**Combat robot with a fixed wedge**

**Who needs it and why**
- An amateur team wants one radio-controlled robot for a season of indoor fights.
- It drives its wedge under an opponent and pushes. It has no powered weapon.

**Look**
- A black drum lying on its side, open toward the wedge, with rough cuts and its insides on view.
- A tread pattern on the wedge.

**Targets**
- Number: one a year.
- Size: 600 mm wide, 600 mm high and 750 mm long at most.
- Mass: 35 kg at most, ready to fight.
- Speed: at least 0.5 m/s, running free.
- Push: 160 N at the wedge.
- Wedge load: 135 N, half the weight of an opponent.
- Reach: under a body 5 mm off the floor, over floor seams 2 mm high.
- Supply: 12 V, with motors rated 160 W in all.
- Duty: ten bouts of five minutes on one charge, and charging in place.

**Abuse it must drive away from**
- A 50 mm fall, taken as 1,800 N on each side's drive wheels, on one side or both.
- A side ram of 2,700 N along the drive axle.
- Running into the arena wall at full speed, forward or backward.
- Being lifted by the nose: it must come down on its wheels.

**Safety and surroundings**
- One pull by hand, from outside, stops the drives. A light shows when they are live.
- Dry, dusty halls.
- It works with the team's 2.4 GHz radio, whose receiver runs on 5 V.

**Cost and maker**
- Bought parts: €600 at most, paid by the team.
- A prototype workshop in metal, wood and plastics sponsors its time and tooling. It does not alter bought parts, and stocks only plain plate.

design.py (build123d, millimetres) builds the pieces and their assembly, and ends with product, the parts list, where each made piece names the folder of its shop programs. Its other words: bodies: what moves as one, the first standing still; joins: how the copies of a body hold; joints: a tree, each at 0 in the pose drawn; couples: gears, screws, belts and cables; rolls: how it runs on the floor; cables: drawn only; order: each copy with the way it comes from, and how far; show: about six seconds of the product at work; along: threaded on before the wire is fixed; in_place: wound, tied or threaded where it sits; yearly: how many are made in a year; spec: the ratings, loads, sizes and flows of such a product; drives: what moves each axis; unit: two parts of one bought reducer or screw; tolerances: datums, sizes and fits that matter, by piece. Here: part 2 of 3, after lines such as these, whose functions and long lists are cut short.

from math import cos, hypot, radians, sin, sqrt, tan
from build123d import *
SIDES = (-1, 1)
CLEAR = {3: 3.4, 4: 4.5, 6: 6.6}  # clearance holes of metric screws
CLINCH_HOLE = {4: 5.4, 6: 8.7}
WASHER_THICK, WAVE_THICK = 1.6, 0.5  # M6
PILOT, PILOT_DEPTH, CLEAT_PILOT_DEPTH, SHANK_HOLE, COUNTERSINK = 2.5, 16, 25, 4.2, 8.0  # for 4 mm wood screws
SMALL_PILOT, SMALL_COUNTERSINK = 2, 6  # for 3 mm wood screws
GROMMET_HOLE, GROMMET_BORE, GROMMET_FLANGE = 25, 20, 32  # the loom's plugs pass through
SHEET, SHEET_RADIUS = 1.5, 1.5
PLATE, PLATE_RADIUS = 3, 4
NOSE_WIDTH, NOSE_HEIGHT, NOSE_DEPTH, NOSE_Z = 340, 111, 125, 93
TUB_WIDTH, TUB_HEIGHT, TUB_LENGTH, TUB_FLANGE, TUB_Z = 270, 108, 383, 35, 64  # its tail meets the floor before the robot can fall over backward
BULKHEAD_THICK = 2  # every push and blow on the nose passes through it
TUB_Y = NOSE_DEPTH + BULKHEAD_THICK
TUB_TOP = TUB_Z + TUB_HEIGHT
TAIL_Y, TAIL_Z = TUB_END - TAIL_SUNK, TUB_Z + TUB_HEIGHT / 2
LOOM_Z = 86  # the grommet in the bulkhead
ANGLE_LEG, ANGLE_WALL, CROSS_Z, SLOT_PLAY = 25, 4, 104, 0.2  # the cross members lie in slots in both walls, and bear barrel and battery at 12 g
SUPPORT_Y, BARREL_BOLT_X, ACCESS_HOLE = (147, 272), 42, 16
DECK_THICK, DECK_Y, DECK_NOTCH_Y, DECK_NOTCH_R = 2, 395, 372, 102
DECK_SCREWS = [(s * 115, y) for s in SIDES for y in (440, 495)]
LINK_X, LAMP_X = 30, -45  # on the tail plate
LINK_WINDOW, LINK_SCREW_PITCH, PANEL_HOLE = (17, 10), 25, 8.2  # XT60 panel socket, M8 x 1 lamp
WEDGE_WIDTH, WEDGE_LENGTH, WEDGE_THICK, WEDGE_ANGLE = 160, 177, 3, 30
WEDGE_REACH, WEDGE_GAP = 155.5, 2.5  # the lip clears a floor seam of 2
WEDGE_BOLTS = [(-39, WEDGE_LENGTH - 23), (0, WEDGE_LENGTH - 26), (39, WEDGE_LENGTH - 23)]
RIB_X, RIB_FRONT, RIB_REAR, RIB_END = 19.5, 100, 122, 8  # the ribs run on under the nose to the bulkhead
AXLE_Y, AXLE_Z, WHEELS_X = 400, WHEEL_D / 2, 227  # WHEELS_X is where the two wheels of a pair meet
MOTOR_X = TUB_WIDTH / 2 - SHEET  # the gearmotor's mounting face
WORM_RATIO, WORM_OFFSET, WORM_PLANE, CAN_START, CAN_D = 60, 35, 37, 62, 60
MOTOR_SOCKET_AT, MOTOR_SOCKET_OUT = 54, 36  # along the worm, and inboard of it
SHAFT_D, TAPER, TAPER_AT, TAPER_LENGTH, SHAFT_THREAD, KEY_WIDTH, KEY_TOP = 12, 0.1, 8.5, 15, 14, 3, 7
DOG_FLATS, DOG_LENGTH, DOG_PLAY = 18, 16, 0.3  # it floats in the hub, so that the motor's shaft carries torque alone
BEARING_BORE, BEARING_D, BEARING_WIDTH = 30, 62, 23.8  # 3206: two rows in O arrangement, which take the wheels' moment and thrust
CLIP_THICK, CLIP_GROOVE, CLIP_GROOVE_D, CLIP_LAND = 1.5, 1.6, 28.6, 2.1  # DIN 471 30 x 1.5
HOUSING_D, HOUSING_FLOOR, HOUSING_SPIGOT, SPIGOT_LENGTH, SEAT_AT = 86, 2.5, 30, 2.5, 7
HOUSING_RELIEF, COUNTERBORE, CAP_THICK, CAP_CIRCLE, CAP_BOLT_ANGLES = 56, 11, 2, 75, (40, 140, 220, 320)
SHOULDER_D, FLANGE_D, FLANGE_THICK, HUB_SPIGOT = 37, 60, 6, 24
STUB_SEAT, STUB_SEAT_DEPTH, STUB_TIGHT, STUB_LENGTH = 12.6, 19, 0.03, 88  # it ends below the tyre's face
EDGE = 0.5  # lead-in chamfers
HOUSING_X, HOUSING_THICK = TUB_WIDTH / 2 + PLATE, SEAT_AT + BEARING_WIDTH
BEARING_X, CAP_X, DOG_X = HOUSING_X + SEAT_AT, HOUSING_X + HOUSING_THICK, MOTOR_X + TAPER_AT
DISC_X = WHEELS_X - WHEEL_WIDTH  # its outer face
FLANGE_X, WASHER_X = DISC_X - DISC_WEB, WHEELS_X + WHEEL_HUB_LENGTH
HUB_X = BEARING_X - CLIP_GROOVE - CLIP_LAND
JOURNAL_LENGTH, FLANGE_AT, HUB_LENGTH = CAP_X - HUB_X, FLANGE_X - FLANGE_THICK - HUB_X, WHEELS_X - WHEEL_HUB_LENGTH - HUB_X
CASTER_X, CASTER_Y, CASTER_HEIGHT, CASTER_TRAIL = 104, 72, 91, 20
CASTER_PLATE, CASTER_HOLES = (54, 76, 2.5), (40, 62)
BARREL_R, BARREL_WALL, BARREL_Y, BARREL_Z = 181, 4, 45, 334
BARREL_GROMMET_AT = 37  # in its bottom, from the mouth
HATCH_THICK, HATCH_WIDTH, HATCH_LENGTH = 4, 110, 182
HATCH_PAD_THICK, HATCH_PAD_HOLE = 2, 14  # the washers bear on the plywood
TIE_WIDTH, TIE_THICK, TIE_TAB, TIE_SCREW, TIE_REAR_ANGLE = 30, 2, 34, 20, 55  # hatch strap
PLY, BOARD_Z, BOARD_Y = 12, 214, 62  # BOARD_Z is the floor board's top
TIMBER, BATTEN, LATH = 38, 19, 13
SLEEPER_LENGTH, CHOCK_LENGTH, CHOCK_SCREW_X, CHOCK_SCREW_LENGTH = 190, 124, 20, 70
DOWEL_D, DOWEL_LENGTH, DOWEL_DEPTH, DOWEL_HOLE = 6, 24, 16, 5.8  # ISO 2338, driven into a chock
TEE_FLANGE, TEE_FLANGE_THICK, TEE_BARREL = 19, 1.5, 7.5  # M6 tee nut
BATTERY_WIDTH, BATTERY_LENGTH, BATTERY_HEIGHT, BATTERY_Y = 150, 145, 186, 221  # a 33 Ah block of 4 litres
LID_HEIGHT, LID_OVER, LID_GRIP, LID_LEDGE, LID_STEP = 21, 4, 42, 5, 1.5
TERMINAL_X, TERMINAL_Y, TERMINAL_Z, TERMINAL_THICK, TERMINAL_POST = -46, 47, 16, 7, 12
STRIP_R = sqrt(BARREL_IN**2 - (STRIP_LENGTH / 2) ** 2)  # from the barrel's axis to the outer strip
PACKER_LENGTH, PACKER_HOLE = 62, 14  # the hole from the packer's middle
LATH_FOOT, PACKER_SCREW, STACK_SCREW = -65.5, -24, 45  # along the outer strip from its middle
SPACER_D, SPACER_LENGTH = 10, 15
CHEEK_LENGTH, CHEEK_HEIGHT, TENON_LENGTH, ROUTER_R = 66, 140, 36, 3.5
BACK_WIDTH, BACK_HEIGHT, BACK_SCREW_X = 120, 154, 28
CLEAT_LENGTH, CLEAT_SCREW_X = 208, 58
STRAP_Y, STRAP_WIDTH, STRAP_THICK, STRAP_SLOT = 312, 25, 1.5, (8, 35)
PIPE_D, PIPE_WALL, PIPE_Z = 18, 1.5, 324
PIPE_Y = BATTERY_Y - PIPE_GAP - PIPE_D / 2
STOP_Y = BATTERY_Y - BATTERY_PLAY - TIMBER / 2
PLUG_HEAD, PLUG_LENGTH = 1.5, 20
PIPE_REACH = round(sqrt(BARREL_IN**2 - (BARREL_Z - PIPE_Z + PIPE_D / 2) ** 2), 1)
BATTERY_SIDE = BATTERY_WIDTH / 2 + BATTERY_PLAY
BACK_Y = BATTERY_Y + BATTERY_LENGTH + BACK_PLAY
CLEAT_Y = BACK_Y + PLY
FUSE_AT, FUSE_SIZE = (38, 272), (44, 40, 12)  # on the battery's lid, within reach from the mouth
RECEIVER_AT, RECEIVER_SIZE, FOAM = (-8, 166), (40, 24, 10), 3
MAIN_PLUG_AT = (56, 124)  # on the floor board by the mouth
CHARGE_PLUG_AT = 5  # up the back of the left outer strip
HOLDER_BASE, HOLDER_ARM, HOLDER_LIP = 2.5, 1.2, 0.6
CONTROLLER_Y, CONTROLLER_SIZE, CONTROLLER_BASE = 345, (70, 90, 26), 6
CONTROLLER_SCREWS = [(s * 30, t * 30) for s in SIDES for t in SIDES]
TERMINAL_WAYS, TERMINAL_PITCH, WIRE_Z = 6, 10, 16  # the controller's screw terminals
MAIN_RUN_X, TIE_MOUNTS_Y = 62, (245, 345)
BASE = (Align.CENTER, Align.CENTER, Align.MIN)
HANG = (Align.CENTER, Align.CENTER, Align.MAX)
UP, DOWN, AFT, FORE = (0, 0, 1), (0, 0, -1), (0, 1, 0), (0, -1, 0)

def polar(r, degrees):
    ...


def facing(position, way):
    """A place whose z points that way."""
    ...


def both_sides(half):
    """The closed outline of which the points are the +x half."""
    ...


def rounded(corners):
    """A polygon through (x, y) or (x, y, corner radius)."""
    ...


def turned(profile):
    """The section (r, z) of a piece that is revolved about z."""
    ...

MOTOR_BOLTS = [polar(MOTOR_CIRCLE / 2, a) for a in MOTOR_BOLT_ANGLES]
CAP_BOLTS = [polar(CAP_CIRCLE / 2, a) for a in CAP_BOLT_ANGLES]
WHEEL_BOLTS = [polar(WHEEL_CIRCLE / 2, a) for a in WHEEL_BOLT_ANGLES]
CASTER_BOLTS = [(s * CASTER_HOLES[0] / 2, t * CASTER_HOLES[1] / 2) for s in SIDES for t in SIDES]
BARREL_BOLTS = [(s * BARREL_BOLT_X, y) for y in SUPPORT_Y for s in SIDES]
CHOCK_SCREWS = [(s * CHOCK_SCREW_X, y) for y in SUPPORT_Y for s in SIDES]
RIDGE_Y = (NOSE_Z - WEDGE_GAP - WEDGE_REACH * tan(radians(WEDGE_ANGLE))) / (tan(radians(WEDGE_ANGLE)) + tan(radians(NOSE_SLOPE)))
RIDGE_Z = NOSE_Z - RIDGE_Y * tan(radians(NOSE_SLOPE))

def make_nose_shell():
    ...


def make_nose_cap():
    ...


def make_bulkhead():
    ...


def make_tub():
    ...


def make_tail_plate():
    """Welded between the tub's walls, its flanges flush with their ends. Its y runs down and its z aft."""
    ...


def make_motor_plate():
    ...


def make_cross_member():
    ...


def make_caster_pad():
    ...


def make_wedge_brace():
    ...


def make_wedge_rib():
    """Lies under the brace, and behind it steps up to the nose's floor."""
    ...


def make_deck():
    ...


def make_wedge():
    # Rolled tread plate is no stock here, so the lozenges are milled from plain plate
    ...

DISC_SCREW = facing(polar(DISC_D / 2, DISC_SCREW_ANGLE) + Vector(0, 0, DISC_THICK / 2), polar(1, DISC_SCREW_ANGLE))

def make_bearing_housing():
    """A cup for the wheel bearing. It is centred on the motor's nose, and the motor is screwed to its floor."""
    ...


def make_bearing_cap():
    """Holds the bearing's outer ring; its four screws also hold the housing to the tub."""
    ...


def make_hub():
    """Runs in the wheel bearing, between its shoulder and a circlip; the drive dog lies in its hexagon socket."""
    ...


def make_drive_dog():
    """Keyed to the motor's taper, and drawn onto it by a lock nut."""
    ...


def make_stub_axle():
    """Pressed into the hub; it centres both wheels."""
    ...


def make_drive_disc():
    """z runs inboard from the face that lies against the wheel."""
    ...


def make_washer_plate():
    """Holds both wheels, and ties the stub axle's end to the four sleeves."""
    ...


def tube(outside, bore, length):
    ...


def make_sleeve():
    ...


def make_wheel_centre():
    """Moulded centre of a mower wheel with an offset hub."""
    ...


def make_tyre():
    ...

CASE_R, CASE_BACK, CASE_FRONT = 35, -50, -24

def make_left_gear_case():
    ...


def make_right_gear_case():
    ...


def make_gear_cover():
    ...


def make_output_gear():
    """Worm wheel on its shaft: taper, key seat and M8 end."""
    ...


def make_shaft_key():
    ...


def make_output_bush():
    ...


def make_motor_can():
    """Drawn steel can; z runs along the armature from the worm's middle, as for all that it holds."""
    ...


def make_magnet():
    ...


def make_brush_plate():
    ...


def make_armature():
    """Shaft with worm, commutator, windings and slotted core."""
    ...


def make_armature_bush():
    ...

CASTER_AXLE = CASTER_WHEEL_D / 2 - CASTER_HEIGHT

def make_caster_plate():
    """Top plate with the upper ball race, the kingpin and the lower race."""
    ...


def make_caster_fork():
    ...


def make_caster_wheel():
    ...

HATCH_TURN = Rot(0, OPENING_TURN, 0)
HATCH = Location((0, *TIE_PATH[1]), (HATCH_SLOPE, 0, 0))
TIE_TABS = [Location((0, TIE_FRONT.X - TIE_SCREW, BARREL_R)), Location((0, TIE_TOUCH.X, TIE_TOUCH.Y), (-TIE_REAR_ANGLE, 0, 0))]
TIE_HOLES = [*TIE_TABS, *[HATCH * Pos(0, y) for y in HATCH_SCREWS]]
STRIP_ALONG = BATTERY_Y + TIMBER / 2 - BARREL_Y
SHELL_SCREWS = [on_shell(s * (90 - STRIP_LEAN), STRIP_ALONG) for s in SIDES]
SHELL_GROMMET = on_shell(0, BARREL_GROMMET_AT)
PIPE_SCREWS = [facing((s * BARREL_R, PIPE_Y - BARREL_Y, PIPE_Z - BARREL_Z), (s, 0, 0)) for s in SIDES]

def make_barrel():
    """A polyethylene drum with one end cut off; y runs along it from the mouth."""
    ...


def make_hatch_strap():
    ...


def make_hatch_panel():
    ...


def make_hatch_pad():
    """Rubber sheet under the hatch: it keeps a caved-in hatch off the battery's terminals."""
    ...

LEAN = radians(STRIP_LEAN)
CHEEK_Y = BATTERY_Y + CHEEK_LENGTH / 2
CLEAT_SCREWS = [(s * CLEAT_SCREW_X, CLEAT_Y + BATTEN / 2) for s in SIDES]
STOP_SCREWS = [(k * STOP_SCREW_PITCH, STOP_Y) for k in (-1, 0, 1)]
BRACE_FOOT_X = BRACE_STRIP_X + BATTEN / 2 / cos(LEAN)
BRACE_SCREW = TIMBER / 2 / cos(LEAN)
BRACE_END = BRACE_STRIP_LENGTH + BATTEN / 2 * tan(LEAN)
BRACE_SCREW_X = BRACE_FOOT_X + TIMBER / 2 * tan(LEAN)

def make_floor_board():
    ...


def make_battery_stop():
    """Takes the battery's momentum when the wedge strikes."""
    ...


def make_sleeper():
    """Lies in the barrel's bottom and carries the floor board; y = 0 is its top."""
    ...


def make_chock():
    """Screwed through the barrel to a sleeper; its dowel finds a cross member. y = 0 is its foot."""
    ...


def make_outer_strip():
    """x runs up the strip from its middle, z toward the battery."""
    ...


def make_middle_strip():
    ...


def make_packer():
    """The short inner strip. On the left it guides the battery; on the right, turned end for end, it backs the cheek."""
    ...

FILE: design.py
def make_rear_strip():
    """x runs up the strip from its foot; the screw goes in along y."""
    with BuildPart() as strip:
        with BuildSketch(Plane.XZ):
            mitre = BATTEN / 2 * tan(LEAN)
            Polygon((mitre, -BATTEN / 2), (BRACE_END, -BATTEN / 2), (BRACE_END, BATTEN / 2), (-mitre, BATTEN / 2), align=None)
        extrude(amount=BATTEN / 2, both=True)
        with Locations(facing((BRACE_SCREW, 0, 0), AFT)):
            Hole(PILOT / 2)
    return strip.part


def make_cheek():
    with BuildPart() as cheek:
        with BuildSketch():
            Rectangle(CHEEK_LENGTH, CHEEK_HEIGHT, align=(Align.CENTER, Align.MIN))
            Rectangle(TENON_LENGTH, PLY, align=(Align.CENTER, Align.MAX))
            with Locations([(s * (TENON_LENGTH / 2 + ROUTER_R), 0) for s in SIDES]):  # reliefs, so that the shoulders seat
                Circle(ROUTER_R, mode=Mode.SUBTRACT)
        extrude(amount=PLY)
    return cheek.part


def make_back_board():
    """The battery's rear stop; z points at the battery."""
    with BuildPart() as board:
        with BuildSketch():
            RectangleRounded(BACK_WIDTH, BACK_HEIGHT, 5, align=(Align.CENTER, Align.MIN))
        extrude(amount=PLY)
        with Locations([(s * BACK_SCREW_X, TIMBER / 2, PLY) for s in SIDES]):
            CounterSinkHole(SHANK_HOLE / 2, COUNTERSINK / 2, counter_sink_angle=90)
    return board.part


def make_cleat():
    flare = TIMBER * tan(LEAN)
    with BuildPart() as cleat:
        with BuildSketch(Plane.XZ):
            Polygon(*both_sides([(CLEAT_LENGTH / 2, -TIMBER / 2), (CLEAT_LENGTH / 2 + flare, TIMBER / 2)]), align=None)
        extrude(amount=BATTEN / 2, both=True)
        with Locations([facing((s * CLEAT_SCREW_X, 0, -TIMBER / 2), DOWN) for s in SIDES]):
            Hole(PILOT / 2, CLEAT_PILOT_DEPTH)
        with Locations([facing((s * BACK_SCREW_X, 0, 0), FORE) for s in SIDES]):
            Hole(PILOT / 2)
        with Locations([facing((s * BRACE_SCREW_X, BATTEN / 2, 0), AFT) for s in SIDES]):
            CounterSinkHole(SHANK_HOLE / 2, COUNTERSINK / 2, counter_sink_angle=90)
    return cleat.part


def make_shell_spacer():
    return tube(SPACER_D, 5, SPACER_LENGTH)


def make_pipe():
    with BuildPart() as pipe:
        Cylinder(PIPE_D / 2, 2 * (PIPE_REACH - PLUG_HEAD))
        Hole(PIPE_D / 2 - PIPE_WALL)
    return pipe.part


PLUG_R = PIPE_D / 2 - PIPE_WALL - 0.05
PLUG_OUTSIDE = [(PLUG_R - EDGE, 0), (PLUG_R, EDGE), (PLUG_R, PLUG_LENGTH - PLUG_HEAD), (PIPE_D / 2, PLUG_LENGTH - PLUG_HEAD), (PIPE_D / 2, PLUG_LENGTH)]


def make_pipe_plug():
    with BuildPart() as plug:
        revolve(turned([(3, 0), *PLUG_OUTSIDE, (3, PLUG_LENGTH)]), Axis.Z)
    return plug.part


# ---------------------------------------------------------------- battery and electrics


def make_battery():
    lid = BATTERY_HEIGHT - LID_HEIGHT
    with BuildPart() as battery:
        with BuildSketch():
            RectangleRounded(BATTERY_WIDTH, BATTERY_LENGTH, 4)
        extrude(amount=lid - 9)
        with BuildSketch(Plane.XY.offset(lid - 9)):
            RectangleRounded(BATTERY_WIDTH, BATTERY_LENGTH, 4)
        with BuildSketch(Plane.XY.offset(lid)):
            RectangleRounded(BATTERY_WIDTH + 2 * LID_OVER - 2, BATTERY_LENGTH + 2 * LID_OVER - 2, 4)
        loft()
        with BuildSketch(Plane.XY.offset(lid)):
            RectangleRounded(BATTERY_WIDTH + 2 * LID_OVER, BATTERY_LENGTH + 2 * LID_OVER, 5)
        extrude(amount=LID_HEIGHT)
        fillet(battery.edges().group_by(Axis.Z)[-1], 2.5)
        with Locations([(5, s * (BATTERY_LENGTH / 2 - 4), BATTERY_HEIGHT) for s in SIDES]):  # lugs for the carrying handle
            Box(30, 9, 10, align=BASE)
        with Locations([(0, s * (BATTERY_LENGTH / 2 + LID_OVER), lid + LID_LEDGE) for s in SIDES]):  # finger grips, and the lid's step beside them
            Box(LID_GRIP, 2 * LID_STEP, 11, align=BASE, mode=Mode.SUBTRACT)
            with Locations((LID_GRIP / 2, 0)):
                Box(BATTERY_WIDTH / 2, 2 * LID_STEP, LID_HEIGHT, align=(Align.MIN, Align.CENTER, Align.MIN), mode=Mode.SUBTRACT)
        with Locations([(0, s * BATTERY_LENGTH / 2, 118) for s in SIDES]):  # sunk panels on the end faces
            Box(52, 1.6, 26, align=BASE, mode=Mode.SUBTRACT)
        with Locations([(0, s * BATTERY_LENGTH / 2, 10) for s in SIDES]):
            Box(BATTERY_WIDTH - 14, 1.6, 88, align=BASE, mode=Mode.SUBTRACT)
        with Locations([(TERMINAL_X, s * TERMINAL_Y, BATTERY_HEIGHT) for s in SIDES]):
            Hole(TERMINAL_POST / 2 + 0.05, LID_HEIGHT)
    return battery.part


def make_battery_terminal():
    with BuildPart() as terminal:
        Cylinder(11, 3, align=BASE)
        Cylinder(TERMINAL_POST / 2, LID_HEIGHT, align=HANG)
        with BuildSketch(Plane.XZ):
            RectangleRounded(18, TERMINAL_Z + 9, 2, align=(Align.CENTER, Align.MIN))
            with Locations((0, TERMINAL_Z)):
                Circle(CLEAR[6] / 2, mode=Mode.SUBTRACT)
        extrude(amount=TERMINAL_THICK / 2, both=True)
    return terminal.part


LUG_THICK, LUG_REACH, LUG_AXIS = 1, 27, 3


def make_ring_lug():
    with BuildPart() as lug:
        with BuildSketch():
            Circle(6)
            Rectangle(13, 6, align=(Align.MIN, Align.CENTER))
            Circle(3.2, mode=Mode.SUBTRACT)
        extrude(amount=LUG_THICK)
    return lug.part


def make_lug_sleeve():
    with BuildPart() as sleeve:
        with BuildSketch(Plane((13, 0, LUG_AXIS), z_dir=(1, 0, 0))):
            Circle(4.2)
        extrude(amount=LUG_REACH - 13)
        fillet(sleeve.edges().filter_by(GeomType.CIRCLE), 0.8)
    return sleeve.part


def make_battery_strap():
    """25 mm webbing round the battery and under the floor board, with its cam buckle"""
    body, lid = BATTERY_WIDTH / 2, BATTERY_WIDTH / 2 + LID_OVER
    inside = both_sides([(body, -PLY), (body, 0), (lid, BATTERY_HEIGHT - LID_HEIGHT), (lid, BATTERY_HEIGHT)])
    with BuildPart() as strap:
        with BuildSketch(Plane.XZ):
            Polygon(*inside, align=None)
            offset(amount=STRAP_THICK)
            Polygon(*inside, align=None, mode=Mode.SUBTRACT)
        extrude(amount=STRAP_WIDTH / 2, both=True)
        with Locations((-8, 0, BATTERY_HEIGHT + STRAP_THICK)):
            Box(38, STRAP_WIDTH + 6, 9, align=BASE)
        with Locations((0, 0, -PLY)):  # its screw pierces it, and keeps it in its slots when the buckle is open
            Hole(SHANK_HOLE / 2, STRAP_THICK)
    return strap.part


def make_fuse_block():
    with BuildPart() as block:
        with BuildSketch():
            RectangleRounded(*FUSE_SIZE[:2], 4)
        extrude(amount=FUSE_SIZE[2])
        fillet(block.edges().group_by(Axis.Z)[-1], 2)
    return block.part


RADIO_SOCKET = Plane((0, -RECEIVER_SIZE[1] / 2, RECEIVER_SIZE[2] / 2), x_dir=(1, 0, 0), z_dir=FORE)


def make_receiver():
    with BuildPart() as receiver:
        with BuildSketch():
            RectangleRounded(*RECEIVER_SIZE[:2], 2)
        extrude(amount=RECEIVER_SIZE[2])
        with Locations(facing((RECEIVER_SIZE[0] / 2, 0, RECEIVER_SIZE[2] / 2), (1, 0, 0))):  # antenna
            Cylinder(1.2, 31, align=BASE)
        extrude(RADIO_SOCKET * keyed(XH4, SOCKET_WALL), SOCKET_DEPTH, dir=AFT, mode=Mode.SUBTRACT)
    return receiver.part


def make_receiver_pad():
    with BuildPart() as pad:
        with BuildSketch():
            RectangleRounded(*RECEIVER_SIZE[:2], 2)
        extrude(amount=FOAM)
    return pad.part


def make_controller():
    """A finned aluminium base and a cover. Its power terminals face aft, its signal terminals forward."""
    width, length, height = CONTROLLER_SIZE
    with BuildPart() as controller:
        Box(width, length, CONTROLLER_BASE, align=BASE)
        with GridLocations(width - 10, 8, 2, 6):
            Box(10, 2, height, align=BASE)
        Box(width - 24, length, height - 4, align=BASE)
        with Locations((0, length / 2 - 5)):
            Box(TERMINAL_WAYS * TERMINAL_PITCH, 10, height, align=BASE)
            with Locations((0, 0, height)), GridLocations(TERMINAL_PITCH, 0, TERMINAL_WAYS, 1):
                Hole(3, 4)
        with Locations([(x, y, CONTROLLER_BASE) for x, y in CONTROLLER_SCREWS]):
            Hole(2)
    return controller.part


XT60, XT30, MOTOR_PLUG, XH4 = (15.6, 8.2, 12), (10.2, 5.2, 9), (18, 10, 8), (12.4, 5.8, 7)  # no plug fits another's socket
XT60_PITCH, SOCKET_WALL, SOCKET_DEPTH, PLUG_GRIP, PLUG_TIGHT = 7.2, 0.8, 5.5, 7, 0.02


def keyed(size, inset=0):
    """A plug's outline: the two cut corners let it in one way only."""
    x, y = size[0] / 2 - inset, size[1] / 2 - inset
    key = y * 0.55
    return rounded([(x, -y), (x, y), (key - x, y), (-x, y - key), (-x, key - y), (key - x, -y)])


def socket(size):
    with BuildPart() as body:
        extrude(keyed(size), size[2], dir=UP)
        extrude(Plane.XY.offset(size[2]) * keyed(size, SOCKET_WALL), SOCKET_DEPTH, dir=DOWN, mode=Mode.SUBTRACT)
    return body.part


def plug(size):
    with BuildPart() as body:
        extrude(keyed(size), PLUG_GRIP, dir=UP)
        extrude(keyed(size, SOCKET_WALL - PLUG_TIGHT), SOCKET_DEPTH, dir=DOWN)
    return body.part


def holder(size):
    """A spring clip for a socket that lies along its x."""
    half, top = size[0] / 2, HOLDER_BASE + size[1]
    arm = [(half + HOLDER_ARM, 0), (half + HOLDER_ARM, top + 2), (half + 0.4, top + 2), (half - HOLDER_LIP, top + 0.5), (half - HOLDER_LIP, top), (half, top), (half, HOLDER_BASE)]
    with BuildPart() as clip:
        extrude(Plane.YZ * rounded(both_sides(arm)), 4, both=True)
        with Locations((0, 0, HOLDER_BASE)):
            CounterSinkHole(1.6, SMALL_COUNTERSINK / 2, counter_sink_angle=90)
    return clip.part


def make_link_socket():
    with BuildPart() as body:
        with BuildSketch():
            RectangleRounded(LINK_SCREW_PITCH + 9, 16, 4)
            with GridLocations(LINK_SCREW_PITCH, 0, 2, 1):
                Circle(CLEAR[3] / 2, mode=Mode.SUBTRACT)
        extrude(amount=3)
        with BuildSketch():
            RectangleRounded(LINK_WINDOW[0] - 0.6, LINK_WINDOW[1] - 0.6, 1)
        extrude(amount=-XT60[2])
        extrude(Plane.XY.offset(3) * keyed(XT60, SOCKET_WALL), SOCKET_DEPTH, dir=DOWN, mode=Mode.SUBTRACT)
    return body.part


def make_link():
    """An XT60 plug whose two poles are joined by a loop to pull it by."""
    with BuildPart() as link:
        add(plug(XT60))
        with Locations(Location((0, 0, PLUG_GRIP + 7), (90, 0, 0))):
            Torus(8.5, 2.5)
    return link.part


def make_lamp():
    with BuildPart() as lamp:
        revolve(turned([(0, -16), (3, -16), (3, -8), (4, -8), (4, 0), (5.5, 0), (5.5, 2), (3, 2), (3, 6, 2.5), (0, 6)]), Axis.Z)
    return lamp.part


def grommet(panel):
    bore, groove, flange = GROMMET_BORE / 2, GROMMET_HOLE / 2, GROMMET_FLANGE / 2
    with BuildPart() as ring:
        revolve(turned([(bore, 2), (flange, 2, 1), (flange, 0), (groove, 0), (groove, -panel), (groove + 1.2, -panel), (groove - 1, -panel - 3), (bore, -panel - 3)]), Axis.Z)
    return ring.part


def make_tie_mount():
    """A self-adhesive mount with its cable tie round the main pair."""
    with BuildPart() as mount:
        Box(19, 19, 4, align=BASE)
        with BuildSketch(Plane.XZ):
            with Locations((0, 8)):
                SlotOverall(15.6, 9.2)
                SlotOverall(13, 6.6, mode=Mode.SUBTRACT)
        extrude(amount=2, both=True)
    return mount.part


def tape(width, height):
    """Insulating tape wound round a pair of leads."""
    with BuildPart() as wrap:
        with BuildSketch():
            SlotOverall(width + 1.6, height + 1.6)
            SlotOverall(width, height, mode=Mode.SUBTRACT)
        extrude(amount=6, both=True)
    return wrap.part


# ---------------------------------------------------------------- standard parts


def shank(d, length):
    return [(0, -length), (0.4 * d, -length), (d / 2, 0.1 * d - length), (d / 2, 0)]


def socket_screw(profile, across_flats, top, depth):
    with BuildPart() as screw:
        revolve(turned(profile), Axis.Z)
        with BuildSketch(Plane.XY.offset(top)):
            RegularPolygon(across_flats / 2, 6, major_radius=False)
        extrude(amount=-depth, mode=Mode.SUBTRACT)
    return screw.part


def cap_screw(length):
    """ISO 4762 M6"""
    return socket_screw([*shank(6, length), (5, 0), (5, 5.4), (4.5, 6), (0, 6)], 5, 6, 3.3)


def button_screw(d, length):
    """ISO 7380"""
    head, key = {3: (5.7, 2), 4: (7.6, 2.5), 6: (10.5, 4)}[d]
    high = 0.55 * d
    return socket_screw([*shank(d, length), (head / 2, 0), (head / 2, 0.2 * high), (0.36 * head, high, 0.5 * high), (0, high)], key, high, 0.6 * high)


def cross_screw(profile, top, span):
    with BuildPart() as screw:
        revolve(turned(profile), Axis.Z)
        with Locations([Location((0, 0, top), (0, 0, a)) for a in (0, 90)]):
            Box(span, span / 5, span / 2.5, align=HANG, mode=Mode.SUBTRACT)
    return screw.part


def wood_screw(d, length):
    return cross_screw([(0, -length), (0.04 * d, -length), (d / 2, 1.2 * d - length), (d / 2, -d / 2), (d, 0), (0, 0)], 0, d)


def tapping_screw(d, length):
    return cross_screw([(0, -length), (0.1 * d, -length), (d / 2, 0.8 * d - length), (d / 2, 0), (0.95 * d, 0), (0.95 * d, 0.83 * d, 0.35 * d), (0, 0.83 * d)], 0.83 * d, d)


def hex_bolt(length):
    """ISO 4017 M6"""
    with BuildPart() as bolt:
        revolve(turned([*shank(6, length), (0, 0)]), Axis.Z)
        with BuildSketch():
            RegularPolygon(5, 6, major_radius=False)
        extrude(amount=4)
    return bolt.part


def nut(d, across_flats, high, collar=0):
    """A hexagon nut; with a collar, ISO 10511."""
    with BuildPart() as body:
        with BuildSketch():
            RegularPolygon(across_flats / 2, 6, major_radius=False)
        extrude(amount=high)
        if collar:
            with Locations((0, 0, high)):
                Cone(0.47 * across_flats, 0.4 * across_flats, collar, align=BASE)
        Hole(d / 2)
    return body.part


def make_wing_nut():
    """DIN 315 M6"""
    with BuildPart() as body:
        Cone(6, 4.8, 7.8, align=BASE)
        extrude(Plane.XZ * rounded(both_sides([(5, 2.3), (11.4, 7.2), (15, 13.8), (10.2, 15.6), (4, 7)])), 1.2, both=True)
        Hole(3)
    return body.part


def clinch_nut(d):
    body, high = {4: (7.9, 2), 6: (11, 4)}[d]
    with BuildPart() as insert:
        revolve(turned([(d / 2, -0.9), (CLINCH_HOLE[d] / 2, -0.9), (CLINCH_HOLE[d] / 2, 0), (body / 2, 0), (body / 2, high), (d / 2, high)]), Axis.Z)
    return insert.part


def make_circlip():
    with BuildPart() as clip:
        with BuildSketch():
            with Locations((-0.7, 0)):
                Circle(CLIP_GROOVE_D / 2 + 2.8)
            with Locations([polar(CLIP_GROOVE_D / 2 + 2.5, s * 16) for s in SIDES]):
                Circle(2.4)
                Circle(1, mode=Mode.SUBTRACT)
            Circle(CLIP_GROOVE_D / 2, mode=Mode.SUBTRACT)
            Rectangle(CLIP_GROOVE_D, 4.8, align=(Align.MIN, Align.CENTER), mode=Mode.SUBTRACT)
        extrude(amount=CLIP_THICK)
    return clip.part


def make_dowel():
    with BuildPart() as dowel:
        Cylinder(DOWEL_D / 2, DOWEL_LENGTH, align=BASE)
        chamfer(dowel.edges().filter_by(GeomType.CIRCLE), 0.6)
    return dowel.part


def make_tee_nut():
    with BuildPart() as insert:
        revolve(turned([(3, -9), (TEE_BARREL / 2, -9), (TEE_BARREL / 2, 0), (TEE_FLANGE / 2, 0), (TEE_FLANGE / 2, TEE_FLANGE_THICK), (3, TEE_FLANGE_THICK)]), Axis.Z)
    return insert.part


# ---------------------------------------------------------------- places


def upright(x, y, z):
    """For a flat piece that stands across the robot: its x to the right, its y up, its z forward."""
    return Plane((x, y, z), x_dir=(1, 0, 0), z_dir=FORE).location


def lengthwise(x, y, z):
    """For a flat piece that stands along the robot: its x aft, its y up, its z to the right."""
    return Plane((x, y, z), x_dir=AFT, z_dir=(1, 0, 0)).location


def on_axle(side, x):
    """On the drive axle, so far from the middle: z outward, y up."""
    return Plane((side * x, AXLE_Y, AXLE_Z), x_dir=(0, side, 0), z_dir=(side, 0, 0)).location


def on_worm(side, along=0):
    """The cans point forward, which keeps the weight ahead of the axle."""
    return Plane((side * (MOTOR_X - WORM_PLANE), AXLE_Y - along, AXLE_Z + WORM_OFFSET), x_dir=UP, z_dir=FORE).location


def on_motor_socket(side):
    return Plane((side * (MOTOR_X - WORM_PLANE - MOTOR_SOCKET_OUT), AXLE_Y - MOTOR_SOCKET_AT, AXLE_Z + WORM_OFFSET), x_dir=UP, z_dir=(-side, 0, 0)).location


def on_caster(side):
    return Pos(side * CASTER_X, CASTER_Y, CASTER_HEIGHT)


def leaning(side, origin):
    """For a strip that leans outward: x up along it, z toward the battery."""
    return Plane(origin, x_dir=(side * sin(LEAN), 0, cos(LEAN)), z_dir=(-side * cos(LEAN), 0, sin(LEAN))).location


def on_strip(side, along=0, inward=0):
    return leaning(side, (side * STRIP_R * cos(LEAN), BARREL_Y + STRIP_ALONG, BARREL_Z - STRIP_R * sin(LEAN))) * Pos(along, 0, inward)


def on_tail(x, out=0):
    return Plane((x, TAIL_Y + SHEET + out, TAIL_Z), x_dir=(1, 0, 0), z_dir=AFT).location


def in_holder(place, size):
    """For a socket whose mouth points along the holder's x."""
    return place * Plane((-size[2] / 2, 0, HOLDER_BASE + size[1] / 2), x_dir=AFT, z_dir=(1, 0, 0)).location


def on_terminal(end, out=0):
    """On the forward face of the front (-1, minus) or rear (1, plus) battery terminal."""
    return upright(TERMINAL_X, BATTERY_Y + BATTERY_LENGTH / 2 + end * TERMINAL_Y - TERMINAL_THICK / 2 - out, BOARD_Z + BATTERY_HEIGHT + TERMINAL_Z)


OVER = Rot(180, 0, 0)
BARREL = Pos(0, BARREL_Y, BARREL_Z)
ON_HATCH = BARREL * HATCH_TURN
WEDGE = Location((0, -WEDGE_REACH, WEDGE_GAP), (WEDGE_ANGLE, 0, 0))
LUGS = [on_terminal(-1) * Rot(0, 0, -10), on_terminal(-1, LUG_THICK) * Rot(0, 0, 32), on_terminal(1)]  # main minus, charge minus, plus
RIGHT_TAPE = Plane((163, 200, 366), x_dir=AFT, z_dir=(0.35, -0.12, -0.93)).location
LEFT_TAPE = Plane((-136, 346, 338), x_dir=AFT, z_dir=(-0.1, -0.1, -1)).location
HOLDERS = [Pos(*MAIN_PLUG_AT, BOARD_Z), on_strip(-1, CHARGE_PLUG_AT, BATTEN / 2) * Location((0, -TIMBER / 2, 0), (90, 0, 0))]
MAIN_SOCKET, CHARGE_SOCKET = in_holder(HOLDERS[0], XT60), in_holder(HOLDERS[1], XT30)
RECEIVER, CONTROLLER = Pos(*RECEIVER_AT, BOARD_Z + FOAM), Pos(0, CONTROLLER_Y, TUB_Z + SHEET)
FUSES = Pos(*FUSE_AT, BOARD_Z + BATTERY_HEIGHT)
DISCS = [on_axle(s, DISC_X) * OVER for s in SIDES]

if __name__ == "__main__":
    nose_cap, motor_plate, cross_member, caster_pad, wedge_rib = make_nose_cap(), make_motor_plate(), make_cross_member(), make_caster_pad(), make_wedge_rib()
    caster_plate, caster_fork, caster_wheel = make_caster_plate(), make_caster_fork(), make_caster_wheel()
    gear_cover, output_gear, output_bush, shaft_key = make_gear_cover(), make_output_gear(), make_output_bush(), make_shaft_key()
    motor_can, magnet, brush_plate, armature, armature_bush = make_motor_can(), make_magnet(), make_brush_plate(), make_armature(), make_armature_bush()
    housing, hub, stub_axle, drive_disc, sleeve, washer_plate = make_bearing_housing(), make_hub(), make_stub_axle(), make_drive_disc(), make_sleeve(), make_washer_plate()
    outer_ring, inner_ring, circlip, bearing_cap, drive_dog = tube(BEARING_D, 46, BEARING_WIDTH), tube(45.9, BEARING_BORE, BEARING_WIDTH), make_circlip(), make_bearing_cap(), make_drive_dog()
    wheel_centre, tyre = make_wheel_centre(), make_tyre()
    wheel_places = [on_axle(s, WHEELS_X) * way for s in SIDES for way in (OVER, Location())]
    chock, sleeper, outer_strip, middle_strip, packer, rear_strip = make_chock(), make_sleeper(), make_outer_strip(), make_middle_strip(), make_packer(), make_rear_strip()
    shell_spacer, pipe_plug, tee_nut, terminal, wing_nut = make_shell_spacer(), make_pipe_plug(), make_tee_nut(), make_battery_terminal(), make_wing_nut()
    ring_lug, lug_sleeve, tie_mount, motor_plug, dowel = make_ring_lug(), make_lug_sleeve(), make_tie_mount(), plug(MOTOR_PLUG), make_dowel()
    clinch_m4, clinch_m6 = clinch_nut(4), clinch_nut(6)
    washer_m4, washer_m6, washer_m8 = tube(9, 4.3, 0.8), tube(12, 6.4, WASHER_THICK), tube(16, 8.4, WASHER_THICK)
    wide_m6, wave_m6 = tube(18, 6.4, WASHER_THICK), tube(12, 6.4, WAVE_THICK)
    lock_m3, lock_m4, lock_m6, lock_m8 = nut(3, 5.5, 2.4, 1.6), nut(4, 7, 3.2, 1.8), nut(6, 10, 5.2, 1.8), nut(8, 13, 6.8, 2.4)
    button = {size: button_screw(*size) for size in [(3, 10), (4, 8), (4, 14), (6, 10), (6, 16), (6, 20), (6, 45)]}
    cap = {length: cap_screw(length) for length in (90, 110, 130)}
    wood, small_wood = {length: wood_screw(4, length) for length in (25, 35, 40, CHOCK_SCREW_LENGTH)}, wood_screw(3, 12)
    shell_screw, terminal_bolt = tapping_screw(4.2, 32), hex_bolt(20)

    assembly = Compound(children=[
        Pos(0, TUB_Y, TUB_Z) * make_tub(),  # Tub-1
        Pos(0, 0, NOSE_Z) * make_nose_shell(),  # Nose shell-1
        *[lengthwise(x, 0, NOSE_Z) * nose_cap for x in (-NOSE_WIDTH / 2, NOSE_WIDTH / 2 - SHEET)],  # Nose cap
        upright(0, TUB_Y, TUB_Z) * make_bulkhead(),  # Bulkhead-1
        on_tail(0, -SHEET) * make_tail_plate(),  # Tail plate-1
        *[on_axle(s, TUB_WIDTH / 2) * motor_plate for s in SIDES],  # Motor plate
        *[Pos(0, y + ANGLE_LEG / 2, CROSS_Z) * OVER * cross_member for y in SUPPORT_Y],  # Cross member
        *[place * caster_pad for place in (on_caster(-1) * Location((0, 0, PLATE), (0, 180, 0)), on_caster(1))],  # Caster pad
        *[on_caster(s) * Pos(x, y, PLATE) * clinch_m6 for s in SIDES for x, y in CASTER_BOLTS],  # Caster nut
        *[Pos(x, y, TUB_TOP - SHEET) * OVER * clinch_m4 for x, y in DECK_SCREWS],  # Deck nut
        Pos(0, RIDGE_Y, RIDGE_Z) * make_wedge_brace(),  # Wedge brace-1
        *[lengthwise(s * RIB_X - PLATE / 2, RIDGE_Y, RIDGE_Z) * wedge_rib for s in SIDES],  # Wedge rib
        WEDGE * make_wedge(),  # Wedge-1
        *[WEDGE * Pos(x, y, WEDGE_THICK) * button[6, 16] for x, y in WEDGE_BOLTS],  # Wedge bolt
        *[WEDGE * Pos(x, y, -PLATE) * OVER * washer_m6 for x, y in WEDGE_BOLTS],  # Wedge washer
        *[WEDGE * Pos(x, y, -PLATE - WASHER_THICK) * OVER * lock_m6 for x, y in WEDGE_BOLTS],  # Wedge nut
        Pos(0, DECK_Y, TUB_TOP) * make_deck(),  # Deck-1
        *[Pos(x, y, TUB_TOP + DECK_THICK) * button[4, 8] for x, y in DECK_SCREWS],  # Deck screw

        *[on_caster(s) * caster_plate for s in SIDES],  # Caster plate
        *[on_caster(s) * caster_fork for s in SIDES],  # Caster fork
        *[on_caster(s) * Location((0, CASTER_TRAIL, CASTER_AXLE), (0, 90, 0)) * caster_wheel for s in SIDES],  # Caster wheel
        *[on_caster(s) * Pos(x, y, -CASTER_PLATE[2]) * OVER * button[6, 10] for s in SIDES for x, y in CASTER_BOLTS],  # Caster screw

        on_axle(-1, MOTOR_X) * make_left_gear_case(),  # Left gear case-1
        on_axle(1, MOTOR_X) * make_right_gear_case(),  # Right gear case-1
        *[on_axle(s, MOTOR_X + CASE_BACK) * gear_cover for s in SIDES],  # Gear cover
        *[on_axle(s, MOTOR_X) * output_bush for s in SIDES],  # Output bush
        *[on_axle(s, MOTOR_X) * output_gear for s in SIDES],  # Output gear
        *[on_axle(s, DOG_X + TAPER_LENGTH / 2) * Pos(KEY_TOP, 0) * shaft_key for s in SIDES],  # Shaft key
        *[on_worm(s) * motor_can for s in SIDES],  # Motor can
        *[on_worm(s) * Rot(0, 0, turn) * magnet for s in SIDES for turn in (25, 205)],  # Magnet
        *[on_worm(s) * brush_plate for s in SIDES],  # Brush plate
        *[on_worm(s, along) * armature_bush for s in SIDES for along in (-28, 30, 155)],  # Armature bush
        *[on_worm(s) * armature for s in SIDES],  # Armature
        *[on_axle(s, HOUSING_X) * housing for s in SIDES],  # Bearing housing
        *[on_axle(s, HOUSING_X + HOUSING_FLOOR) * Pos(p) * button[6, 16] for s in SIDES for p in MOTOR_BOLTS],  # Motor screw
        *[on_axle(s, DOG_X) * drive_dog for s in SIDES],  # Drive dog
        *[on_axle(s, DOG_X + DOG_LENGTH) * washer_m8 for s in SIDES],  # Dog washer
        *[on_axle(s, DOG_X + DOG_LENGTH + WASHER_THICK) * lock_m8 for s in SIDES],  # Dog nut
        *[on_axle(s, BEARING_X) * outer_ring for s in SIDES],  # Bearing outer ring
        *[on_axle(s, BEARING_X) * inner_ring for s in SIDES],  # Bearing inner ring
        *[on_axle(s, BEARING_X - CLIP_THICK) * circlip for s in SIDES],  # Circlip
        *[on_axle(s, CAP_X) * bearing_cap for s in SIDES],  # Bearing cap

        *[on_axle(s, CAP_X + CAP_THICK) * Pos(p) * button[6, 45] for s in SIDES for p in CAP_BOLTS],  # Housing screw
        *[on_axle(s, MOTOR_X) * Pos(p) * OVER * clinch_m6 for s in SIDES for p in CAP_BOLTS],  # Housing nut
        *[on_axle(s, HUB_X) * hub for s in SIDES],  # Hub
        *[on_axle(s, HUB_X + HUB_LENGTH - STUB_SEAT_DEPTH) * stub_axle for s in SIDES],  # Stub axle
        *[place * drive_disc for place in DISCS],  # Drive disc
        *[place * DISC_SCREW * small_wood for place in DISCS],  # Disc screw
        *[place * wheel_centre for place in wheel_places],  # Wheel centre
        *[place * tyre for place in wheel_places],  # Tyre
        *[on_axle(s, FLANGE_X) * Pos(p) * sleeve for s in SIDES for p in WHEEL_BOLTS],  # Sleeve
        *[on_axle(s, WASHER_X) * washer_plate for s in SIDES],  # Washer plate
        *[on_axle(s, WASHER_X + PLATE) * Pos(p) * cap[90] for s in SIDES for p in WHEEL_BOLTS],  # Wheel bolt

        *[upright(0, y + TIMBER / 2, CROSS_Z) * chock for y in SUPPORT_Y],  # Chock
        *[Pos(0, y, CROSS_Z + DOWEL_DEPTH - DOWEL_LENGTH) * dowel for y in SUPPORT_Y],  # Dowel
        *[Pos(x, y, CROSS_Z) * OVER * wood[CHOCK_SCREW_LENGTH] for x, y in CHOCK_SCREWS],  # Chock screw
        BARREL * make_barrel(),  # Barrel-1
        *[upright(0, y + TIMBER / 2, BOARD_Z - PLY) * sleeper for y in SUPPORT_Y],  # Sleeper
        Pos(0, BOARD_Y, BOARD_Z - PLY) * make_floor_board(),  # Floor board-1
        *[Pos(x, y, CROSS_Z - ANGLE_WALL) * OVER * washer_m6 for x, y in BARREL_BOLTS[:2]],  # Barrel bolt washer
        *[Pos(x, y, CROSS_Z - ANGLE_WALL - WASHER_THICK) * OVER * cap[130] for x, y in BARREL_BOLTS[:2]],  # Front barrel bolt
        *[Pos(x, y, BOARD_Z) * wide_m6 for x, y in BARREL_BOLTS[:2]],  # Barrel washer
        *[Pos(x, y, BOARD_Z + WASHER_THICK) * lock_m6 for x, y in BARREL_BOLTS[:2]],  # Barrel nut
        *[Pos(x, y, CROSS_Z - ANGLE_WALL) * OVER * cap[110] for x, y in BARREL_BOLTS[2:]],  # Rear barrel bolt
        *[Pos(x, y, BOARD_Z - TEE_FLANGE_THICK) * tee_nut for x, y in BARREL_BOLTS[2:]],  # Tee nut
        *[on_strip(s) * outer_strip for s in SIDES],  # Outer strip
        *[on_strip(s, 0, BATTEN) * middle_strip for s in SIDES],  # Middle strip
        *[on_strip(s, PACKER_SCREW + s * PACKER_HOLE, BATTEN + LATH) * Rot(0, 0, 90 + 90 * s) * packer for s in SIDES],  # Packer
        *[on_strip(s, PACKER_SCREW, BATTEN + 2 * LATH) * wood[40] for s in SIDES],  # Packer screw
        *[on_strip(s, STACK_SCREW, BATTEN + LATH) * wood[25] for s in SIDES],  # Strip screw
        *[on_strip(s, 0, -SPACER_LENGTH) * shell_spacer for s in SIDES],  # Shell spacer
        *[BARREL * place * shell_screw for place in SHELL_SCREWS],  # Shell screw
        Pos(0, STOP_Y, BOARD_Z) * make_battery_stop(),  # Battery stop-1
        *[Pos(x, y, BOARD_Z + LATH) * wood[25] for x, y in STOP_SCREWS],  # Stop screw
        lengthwise(BATTERY_SIDE, CHEEK_Y, BOARD_Z) * make_cheek(),  # Cheek-1
        Pos(0, CLEAT_Y + BATTEN / 2, BOARD_Z + TIMBER / 2) * make_cleat(),  # Cleat-1
        *[Pos(x, y, BOARD_Z - PLY) * OVER * wood[35] for x, y in CLEAT_SCREWS],  # Cleat screw
        upright(0, CLEAT_Y, BOARD_Z) * make_back_board(),  # Back board-1
        *[upright(s * BACK_SCREW_X, BACK_Y, BOARD_Z + TIMBER / 2) * wood[25] for s in SIDES],  # Back screw
        *[leaning(s, (s * BRACE_FOOT_X, CLEAT_Y - BATTEN / 2, BOARD_Z)) * rear_strip for s in SIDES],  # Rear strip
        *[facing((s * BRACE_SCREW_X, CLEAT_Y + BATTEN, BOARD_Z + TIMBER / 2), AFT) * wood[35] for s in SIDES],  # Rear strip screw
        lengthwise(0, PIPE_Y, PIPE_Z) * make_pipe(),  # Pipe-1
        *[facing((s * (PIPE_REACH - PLUG_LENGTH), PIPE_Y, PIPE_Z), (s, 0, 0)) * pipe_plug for s in SIDES],  # Pipe plug
        *[BARREL * place * wide_m6 for place in PIPE_SCREWS],  # Pipe washer
        *[BARREL * place * Pos(0, 0, WASHER_THICK) * button[6, 20] for place in PIPE_SCREWS],  # Pipe screw
        ON_HATCH * make_hatch_strap(),  # Hatch strap-1
        ON_HATCH * HATCH * Pos(0, 0, -HATCH_THICK) * make_hatch_panel(),  # Hatch panel-1
        ON_HATCH * HATCH * Pos(0, 0, -HATCH_THICK - HATCH_PAD_THICK) * make_hatch_pad(),  # Hatch pad-1
        *[ON_HATCH * place * Pos(0, 0, TIE_THICK) * button[4, 14] for place in TIE_HOLES],  # Hatch screw
        *[ON_HATCH * place * Pos(0, 0, -(BARREL_WALL + 0.1 if place in TIE_TABS else HATCH_THICK)) * OVER * washer_m4 for place in TIE_HOLES],  # Hatch washer
        *[ON_HATCH * place * Pos(0, 0, -0.8 - (BARREL_WALL + 0.1 if place in TIE_TABS else HATCH_THICK)) * OVER * lock_m4 for place in TIE_HOLES],  # Hatch nut

        Pos(0, BATTERY_Y + BATTERY_LENGTH / 2, BOARD_Z) * make_battery(),  # Battery-1
        *[Pos(TERMINAL_X, BATTERY_Y + BATTERY_LENGTH / 2 + s * TERMINAL_Y, BOARD_Z + BATTERY_HEIGHT) * terminal for s in SIDES],  # Battery terminal
        *[place * ring_lug for place in LUGS],  # Ring lug
        *[place * lug_sleeve for place in LUGS],  # Lug sleeve
        *[place * terminal_bolt for place in (on_terminal(-1, 2 * LUG_THICK), on_terminal(1, LUG_THICK))],  # Terminal bolt
        *[on_terminal(s, -TERMINAL_THICK) * OVER * wave_m6 for s in SIDES],  # Terminal washer
        *[on_terminal(s, -TERMINAL_THICK - WAVE_THICK) * OVER * wing_nut for s in SIDES],  # Wing nut
        Pos(0, STRAP_Y, BOARD_Z) * make_battery_strap(),  # Battery strap-1
        Pos(0, STRAP_Y, BOARD_Z - PLY - STRAP_THICK) * OVER * tapping_screw(3.5, 9.5),  # Strap screw-1
        FUSES * make_fuse_block(),  # Fuse block-1
        RECEIVER * Pos(0, 0, -FOAM) * make_receiver_pad(),  # Receiver pad-1
        RECEIVER * make_receiver(),  # Receiver-1
        RECEIVER * RADIO_SOCKET.location * plug(XH4),  # Radio plug-1
        HOLDERS[0] * holder(XT60),  # Main holder-1
        HOLDERS[1] * holder(XT30),  # Charge holder-1
        HOLDERS[0] * Pos(0, 0, HOLDER_BASE) * small_wood,  # Holder screw-1
        MAIN_SOCKET * socket(XT60),  # Loom socket-1
        MAIN_SOCKET * Pos(0, 0, XT60[2]) * plug(XT60),  # Battery plug-1
        CHARGE_SOCKET * socket(XT30),  # Charge socket-1
        BARREL * SHELL_GROMMET * grommet(BARREL_WALL),  # Barrel grommet-1
        upright(0, NOSE_DEPTH, LOOM_Z) * grommet(BULKHEAD_THICK),  # Bulkhead grommet-1
        *[Pos(MAIN_RUN_X, y, TUB_Z + SHEET) * tie_mount for y in TIE_MOUNTS_Y],  # Tie mount
        RIGHT_TAPE * tape(13, 6.6),  # Main tape-1
        LEFT_TAPE * tape(8.4, 4.2),  # Charge tape-1
        CONTROLLER * make_controller(),  # Controller-1
        *[CONTROLLER * Pos(x, y, -SHEET) * OVER * button[4, 8] for x, y in CONTROLLER_SCREWS],  # Controller screw
        *[on_motor_socket(s) * motor_plug for s in SIDES],  # Motor plug
        on_tail(LINK_X) * make_link_socket(),  # Link socket-1
        *[on_tail(LINK_X + s * LINK_SCREW_PITCH / 2, 3) * button[3, 10] for s in SIDES],  # Link screw
        *[on_tail(LINK_X + s * LINK_SCREW_PITCH / 2, -SHEET) * OVER * lock_m3 for s in SIDES],  # Link nut
        on_tail(LINK_X, 3) * make_link(),  # Link-1
        on_tail(LAMP_X) * make_lamp(),  # Lamp-1
        on_tail(LAMP_X, -SHEET) * OVER * nut(8, 13, 4),  # Panel nut-1
    ])


# ---------------------------------------------------------------- the product

STEEL, ALUMINIUM = "mild steel S235", "aluminium 6061-T6"
LEFT_RIGHT = {-1: "left", 1: "right"}
GEARMOTOR = "wiper motor 12 V 80 W with worm gearbox 60:1 and self-resetting thermal cut-out, brushes isolated from the case"
CASTER = "swivel plate caster 65 x 23, 40 kg"
MOWER_WHEEL = "lawnmower wheel 203 x 44 with eight open spokes, bore 12.7"
BEARING = "double-row angular contact ball bearing 3206-2RS, 30 x 62 x 23.8"
BATTERY = f"sealed lead-acid battery 12 V 33 Ah, case {BATTERY_WIDTH} x {BATTERY_LENGTH} x {BATTERY_HEIGHT}"
LUG = "insulated ring terminal M6"


def made(name, material, finish=None, **more):
    return {name: {"folder": name.lower().replace(" ", "_"), "material": material, "finish": finish or material, **more}}


def unit(what, material, finish, grams, **more):
    return {"bought": what, "material": material, "finish": finish, "grams": grams, **more}


def thread(male, d, pitch, start, end):
    return {"male": male, "d": d, "pitch": pitch, "from": list(start), "to": list(end)}


def copies(name, count, first=1):
    return [f"{name}-{k}" for k in range(first, first + count)]


def of_side(side, name, count=1):
    """The copies of a piece that each side has so many of."""
    return copies(name, count, 1 + count * (side > 0))


def one(side, name):
    return of_side(side, name)[0]


def gear_case(side):
    return f"{LEFT_RIGHT[side].title()} gear case-1"


def put(names, way, travel, **more):
    return {"put": [names] if isinstance(names, str) else names, "from": list(way), "travel": travel, **more}


def moved(names, *path):
    return {"put": [names] if isinstance(names, str) else names, "path": [list(p) for p in path]}


def group(name, *steps):
    return {"group": name, "steps": list(steps)}


def first(*names):
    return {"put": list(names)}


def axis_of(place, sign=1):
    return tuple(Plane(place).z_dir * sign)


def spot(place, x=0, y=0, z=0):
    return tuple((place * Pos(x, y, z)).position)


def lead(d, finish, *points):
    """A lead that runs smoothly through the points."""
    points = [Vector(p) for p in points]
    legs = [(b - a).normalized() for a, b in zip(points, points[1:])]
    ways = [(a + b).normalized() for a, b in zip([legs[0], *legs], [*legs, legs[-1]])]
    return {"d": d, "finish": finish, "through": [["chassis", list(p), list(w)] for p, w in zip(points, ways)]}


def through(place, x, y, *depths):
    return [spot(place, x, y, z) for z in depths]


def battery_run(k):
    """From the tape on the right, down the barrel's wall to the battery plug: the plus (1) or minus (-1) lead."""
    return [*through(RIGHT_TAPE, 3 * k, 0, -7, 7), (167 + 2 * k, 192 + 3 * k, 324), (153 + 3.5 * k, 158 - k, 272), (133 + 2 * k, 134 - 2.8 * k, 232), (116, 126 - 3.4 * k, 219),
            (98, 124 - 3.6 * k, 217.3), *through(MAIN_SOCKET, -XT60_PITCH / 2 * k, 0, XT60[2] + PLUG_GRIP + 6, XT60[2] + PLUG_GRIP)]


def loom_run(k):
    """From the loom's socket down through floor board and barrel, through the bulkhead, and along the tub's floor."""
    gland, side = BARREL_Y + BARREL_GROMMET_AT, 3.2 * k
    return [*through(MAIN_SOCKET, -XT60_PITCH / 2 * k, 0, 0, -10), (19 + 0.5 * side, 114 - 0.9 * side, 219), (5 + 0.6 * side, 99 - 0.8 * side, 203), (0.3 * side, 86 - side, 180), (0, gland - side, 160), (0.3 * side, gland - side, 144),
            (0.85 * side, 79 - 0.55 * side, 122), (side, 85, 99), (side, 102, 88), (side, NOSE_DEPTH - 4, LOOM_Z + 1), (side, TUB_Y + 6, LOOM_Z - 1), (side + 3, 158, 74),
            (16 + 0.8 * side, 184 - 0.6 * side, 72), (48 + 0.8 * side, 210 - 0.6 * side, 72),
            *[(MAIN_RUN_X + side, y + dy, TUB_Z + SHEET + 8) for y in TIE_MOUNTS_Y for dy in (-8, 8)]]


def charge_run(k):
    """From the tape on the left, in a loop behind the strips, to the charge socket."""
    return [*through(LEFT_TAPE, 2.1 * k, 0, -14, 0, 12), (-137 + 1.6 * k, 338 + 1.5 * k, 292), (-126 + 2.3 * k, 314, 250), (-121 + 2.2 * k, 286, 236 + k), (-126 + 2.2 * k, 268, 244 + k),
            *through(CHARGE_SOCKET, 2.3 * k, 0, -12, 0)]


def power_terminal(way):
    """Into the controller's terminals, counted from the left: left motor, right motor, minus, plus."""
    x = TERMINAL_PITCH * (way - (TERMINAL_WAYS - 1) / 2)
    return [Vector(spot(CONTROLLER, x, CONTROLLER_SIZE[1] / 2 + y, WIRE_Z)) for y in (4, 0)]


def signal_terminal(x):
    return [spot(CONTROLLER, x, -CONTROLLER_SIZE[1] / 2 - y, WIRE_Z) for y in (3, 0)]


def link_pin(k):
    return through(on_tail(LINK_X), XT60_PITCH / 2 * k, 0, -XT60[2] - 4, -XT60[2])


def motor_lead(side, k):
    near, end = power_terminal(side + 1 + (1 - side * k) // 2)
    plug_end, out = through(on_motor_socket(side), 4 * k, 0, PLUG_GRIP, PLUG_GRIP + 6)
    loop = [(near.X + side * 6, out[1] + 7, out[2] - 1), (near.X, 380, 127), (near.X, 408, 116), (near.X, 418, 99), (near.X, 410, 85)]
    return lead(4.5, "red rubber" if k > 0 else "black rubber", plug_end, out, *loop, near, end)


def fuse_terminal(x, y, way):
    """Out of a side of the fuse block."""
    return [Vector(spot(FUSES, x, y, FUSE_SIZE[2] / 2)) + Vector(way) * out for out in (0, 7)]


BROWN, BLACK = "#7a3326 rubber", "black rubber"
CASE_THREADS = [thread(False, 6, 1, (p.X, p.Y, 0), (p.X, p.Y, -12)) for p in MOTOR_BOLTS]
WELDS = [("Tub-1", name) for name in [*copies("Cross member", 2), *copies("Motor plate", 2), "Bulkhead-1", "Tail plate-1"]]
WELDS += [("Nose shell-1", name) for name in [*copies("Nose cap", 2), "Bulkhead-1", "Wedge brace-1"]] + [(to, rib) for to in ("Wedge brace-1", "Nose shell-1") for rib in copies("Wedge rib", 2)]
WELDS += [pair for s in SIDES for pair in [(one(s, "Nose cap"), "Bulkhead-1"), (one(s, "Caster pad"), one(s, "Nose cap")), (one(s, "Caster pad"), "Bulkhead-1")]]


def gearmotor(side):
    return [gear_case(side), *[one(side, name) for name in ("Gear cover", "Output bush", "Output gear", "Shaft key", "Motor can", "Brush plate", "Armature")],
            *of_side(side, "Magnet", 2), *of_side(side, "Armature bush", 3)]


def drive_steps(side):
    out, inward = (side, 0, 0), (-side, 0, 0)
    name = LEFT_RIGHT[side]
    return [moved(gearmotor(side), (-side * 78, 0, 0), (0, 0, 130)), put(one(side, "Bearing housing"), out, 50), put(of_side(side, "Motor screw", 3), out, 55),
            put(one(side, "Drive dog"), out, 40), put(one(side, "Dog washer"), out, 25), put(one(side, "Dog nut"), out, 25),
            # The bearing is pressed on by its inner ring, on the bench; its outer ring then slides into the housing.
            group(f"{name} hub", first(one(side, "Hub")), put(one(side, "Stub axle"), out, 30), put(one(side, "Bearing cap"), inward, 40),
                  put([one(side, "Bearing outer ring"), one(side, "Bearing inner ring")], inward, 40), put(one(side, "Circlip"), inward, 12)),
            put(f"@{name} hub", out, 45), put(of_side(side, "Housing screw", 4), out, 60),
            group(f"{name} disc", first(one(side, "Drive disc")), put(one(side, "Disc screw"), axis_of(DISCS[side > 0] * DISC_SCREW), 20)), put(f"@{name} disc", out, 110),
            *[put([centre, tyre], out, 100) for centre, tyre in zip(of_side(side, "Wheel centre", 2), of_side(side, "Tyre", 2))],
            put(of_side(side, "Sleeve", 4), out, 100), put(one(side, "Washer plate"), out, 20), put(of_side(side, "Wheel bolt", 4), out, 105)]


def strip_steps(side):
    inward, name = axis_of(on_strip(side)), LEFT_RIGHT[side]
    return [group(f"{name} strips", first(one(side, "Outer strip")), put(one(side, "Middle strip"), inward, 20), put(one(side, "Strip screw"), inward, 30),
                  put(one(side, "Packer"), inward, 20), put(one(side, "Packer screw"), inward, 45), put(one(side, "Shell spacer"), axis_of(on_strip(side), -1), 20),
                  *[put("Charge holder-1", AFT, 20)] * (side < 0)),
            moved(f"@{name} strips", (0, 0, 8.2), (0, -230, 0)), put(one(side, "Shell screw"), axis_of(on_strip(side), -1), 40)]


def hatch_steps(numbers):
    return [put(f"Hatch {part}-{k}", axis_of(ON_HATCH * TIE_HOLES[k - 1], sign), 22) for k in numbers for part, sign in (("screw", 1), ("washer", -1), ("nut", -1))]


WEDGE_UP, WEDGE_DOWN = axis_of(WEDGE), axis_of(WEDGE, -1)

product = {
    "name": "Barrel combat robot with wedge",
    "yearly": 1,
    "pieces": {
        **made("Tub", STEEL, "steel"), **made("Nose shell", STEEL, "steel"), **made("Nose cap", STEEL, "steel"), **made("Bulkhead", STEEL, "steel"),
        **made("Tail plate", STEEL, "steel"), **made("Motor plate", STEEL, "steel"), **made("Cross member", STEEL, "steel"), **made("Caster pad", STEEL, "steel"),
        **made("Wedge brace", STEEL, "steel"), **made("Wedge rib", STEEL, "steel"),
        **made("Wedge", ALUMINIUM, "aluminium"), **made("Deck", "aluminium 5052-H32", "aluminium"),
        **made("Bearing housing", ALUMINIUM, "aluminium"), **made("Bearing cap", STEEL, "steel"),
        **made("Hub", "steel C45", "blackened steel", threads=[thread(False, 6, 1, (p.X, p.Y, FLANGE_AT), (p.X, p.Y, FLANGE_AT + FLANGE_THICK)) for p in WHEEL_BOLTS]),
        **made("Stub axle", "steel C45", "blackened steel"), **made("Drive dog", "steel C45", "blackened steel"),
        **made("Drive disc", "plywood", "#6b5a52 paint"), **made("Sleeve", ALUMINIUM, "aluminium"), **made("Washer plate", "aluminium 5052-H32", "aluminium"),
        **made("Barrel", "HDPE", "black plastic", inside="white plastic"),
        **made("Chock", "pine"), **made("Sleeper", "pine"), **made("Floor board", "plywood", "pine"), **made("Cheek", "plywood", "pine"), **made("Back board", "plywood", "pine"),
        **made("Outer strip", "pine"), **made("Middle strip", "pine"), **made("Packer", "pine"), **made("Rear strip", "pine"), **made("Cleat", "pine"), **made("Battery stop", "pine"),
        **made("Pipe", "copper"), **made("Pipe plug", "brass C360", "brass"),
        **made("Hatch strap", STEEL, "black paint"), **made("Hatch panel", "plywood"), **made("Hatch pad", "rubber", "black rubber"),
        **made("Receiver pad", "foam", "black rubber"),

        "Left gear case": unit(GEARMOTOR, "aluminium A380", "aluminium", 230, threads=CASE_THREADS),
        "Right gear case": unit(GEARMOTOR, "aluminium A380", "aluminium", 230, threads=CASE_THREADS),
        "Gear cover": unit(GEARMOTOR, "steel", "zinc steel", 60),
        "Output bush": unit(GEARMOTOR, "sintered bronze", "bronze", 25),
        "Output gear": unit(GEARMOTOR, "steel", "steel", 120, threads=[thread(True, 8, 1.25, (0, 0, TAPER_AT + TAPER_LENGTH), (0, 0, TAPER_AT + TAPER_LENGTH + SHAFT_THREAD))]),
        "Shaft key": unit(GEARMOTOR, "steel", "steel", 1),
        "Motor can": unit(GEARMOTOR, "steel", "black paint", 310),
        "Magnet": unit(GEARMOTOR, "ferrite", "dark grey plastic", 95),
        "Brush plate": unit(GEARMOTOR, "bakelite", "brown plastic", 15),
        "Armature bush": unit(GEARMOTOR, "sintered bronze", "bronze", 6),
        "Armature": unit(GEARMOTOR, "steel", "copper", 620),
        "Bearing outer ring": unit(BEARING, "bearing steel 100Cr6", "steel", 175), "Bearing inner ring": unit(BEARING, "bearing steel 100Cr6", "steel", 115),
        "Circlip": unit("circlip DIN 471 30 x 1.5", "spring steel", "blackened steel", 3, flexible=True),
        "Wheel centre": unit(MOWER_WHEEL, "PP", "white plastic", 170), "Tyre": unit(MOWER_WHEEL, "rubber", "black rubber", 280),
        "Caster plate": unit(CASTER, "steel", "zinc steel", 110), "Caster fork": unit(CASTER, "steel", "zinc steel", 90), "Caster wheel": unit(CASTER, "PP", "#4d565c plastic", 60),
        "Battery": unit(BATTERY, "ABS", "#161b26 plastic", 9900), "Battery terminal": unit(BATTERY, "lead", "zinc steel", 60),
        "Ring lug": unit(LUG, "copper", "zinc steel", 1), "Lug sleeve": unit(LUG, "PVC", "red plastic", 1),
        "Battery strap": unit("webbing strap 25 mm with cam buckle", "fabric", "black fabric", 55, flexible=True),
        "Fuse block": unit("two-way blade fuse block with cover and adhesive base, 30 A main and 5 A charge fuses", "PA6", "black plastic", 40),
        "Receiver": unit("radio receiver 2.4 GHz 5 V with failsafe", "ABS", "black plastic", 12),
        "Controller": unit("dual speed controller 12 V 2 x 32 A for brushed motors, with radio input, mixing, failsafe, ramp, current limit and 5 V outlet", ALUMINIUM, "blue paint", 125,
                           threads=[thread(False, 4, 0.7, (x, y, 0), (x, y, CONTROLLER_BASE)) for x, y in CONTROLLER_SCREWS]),
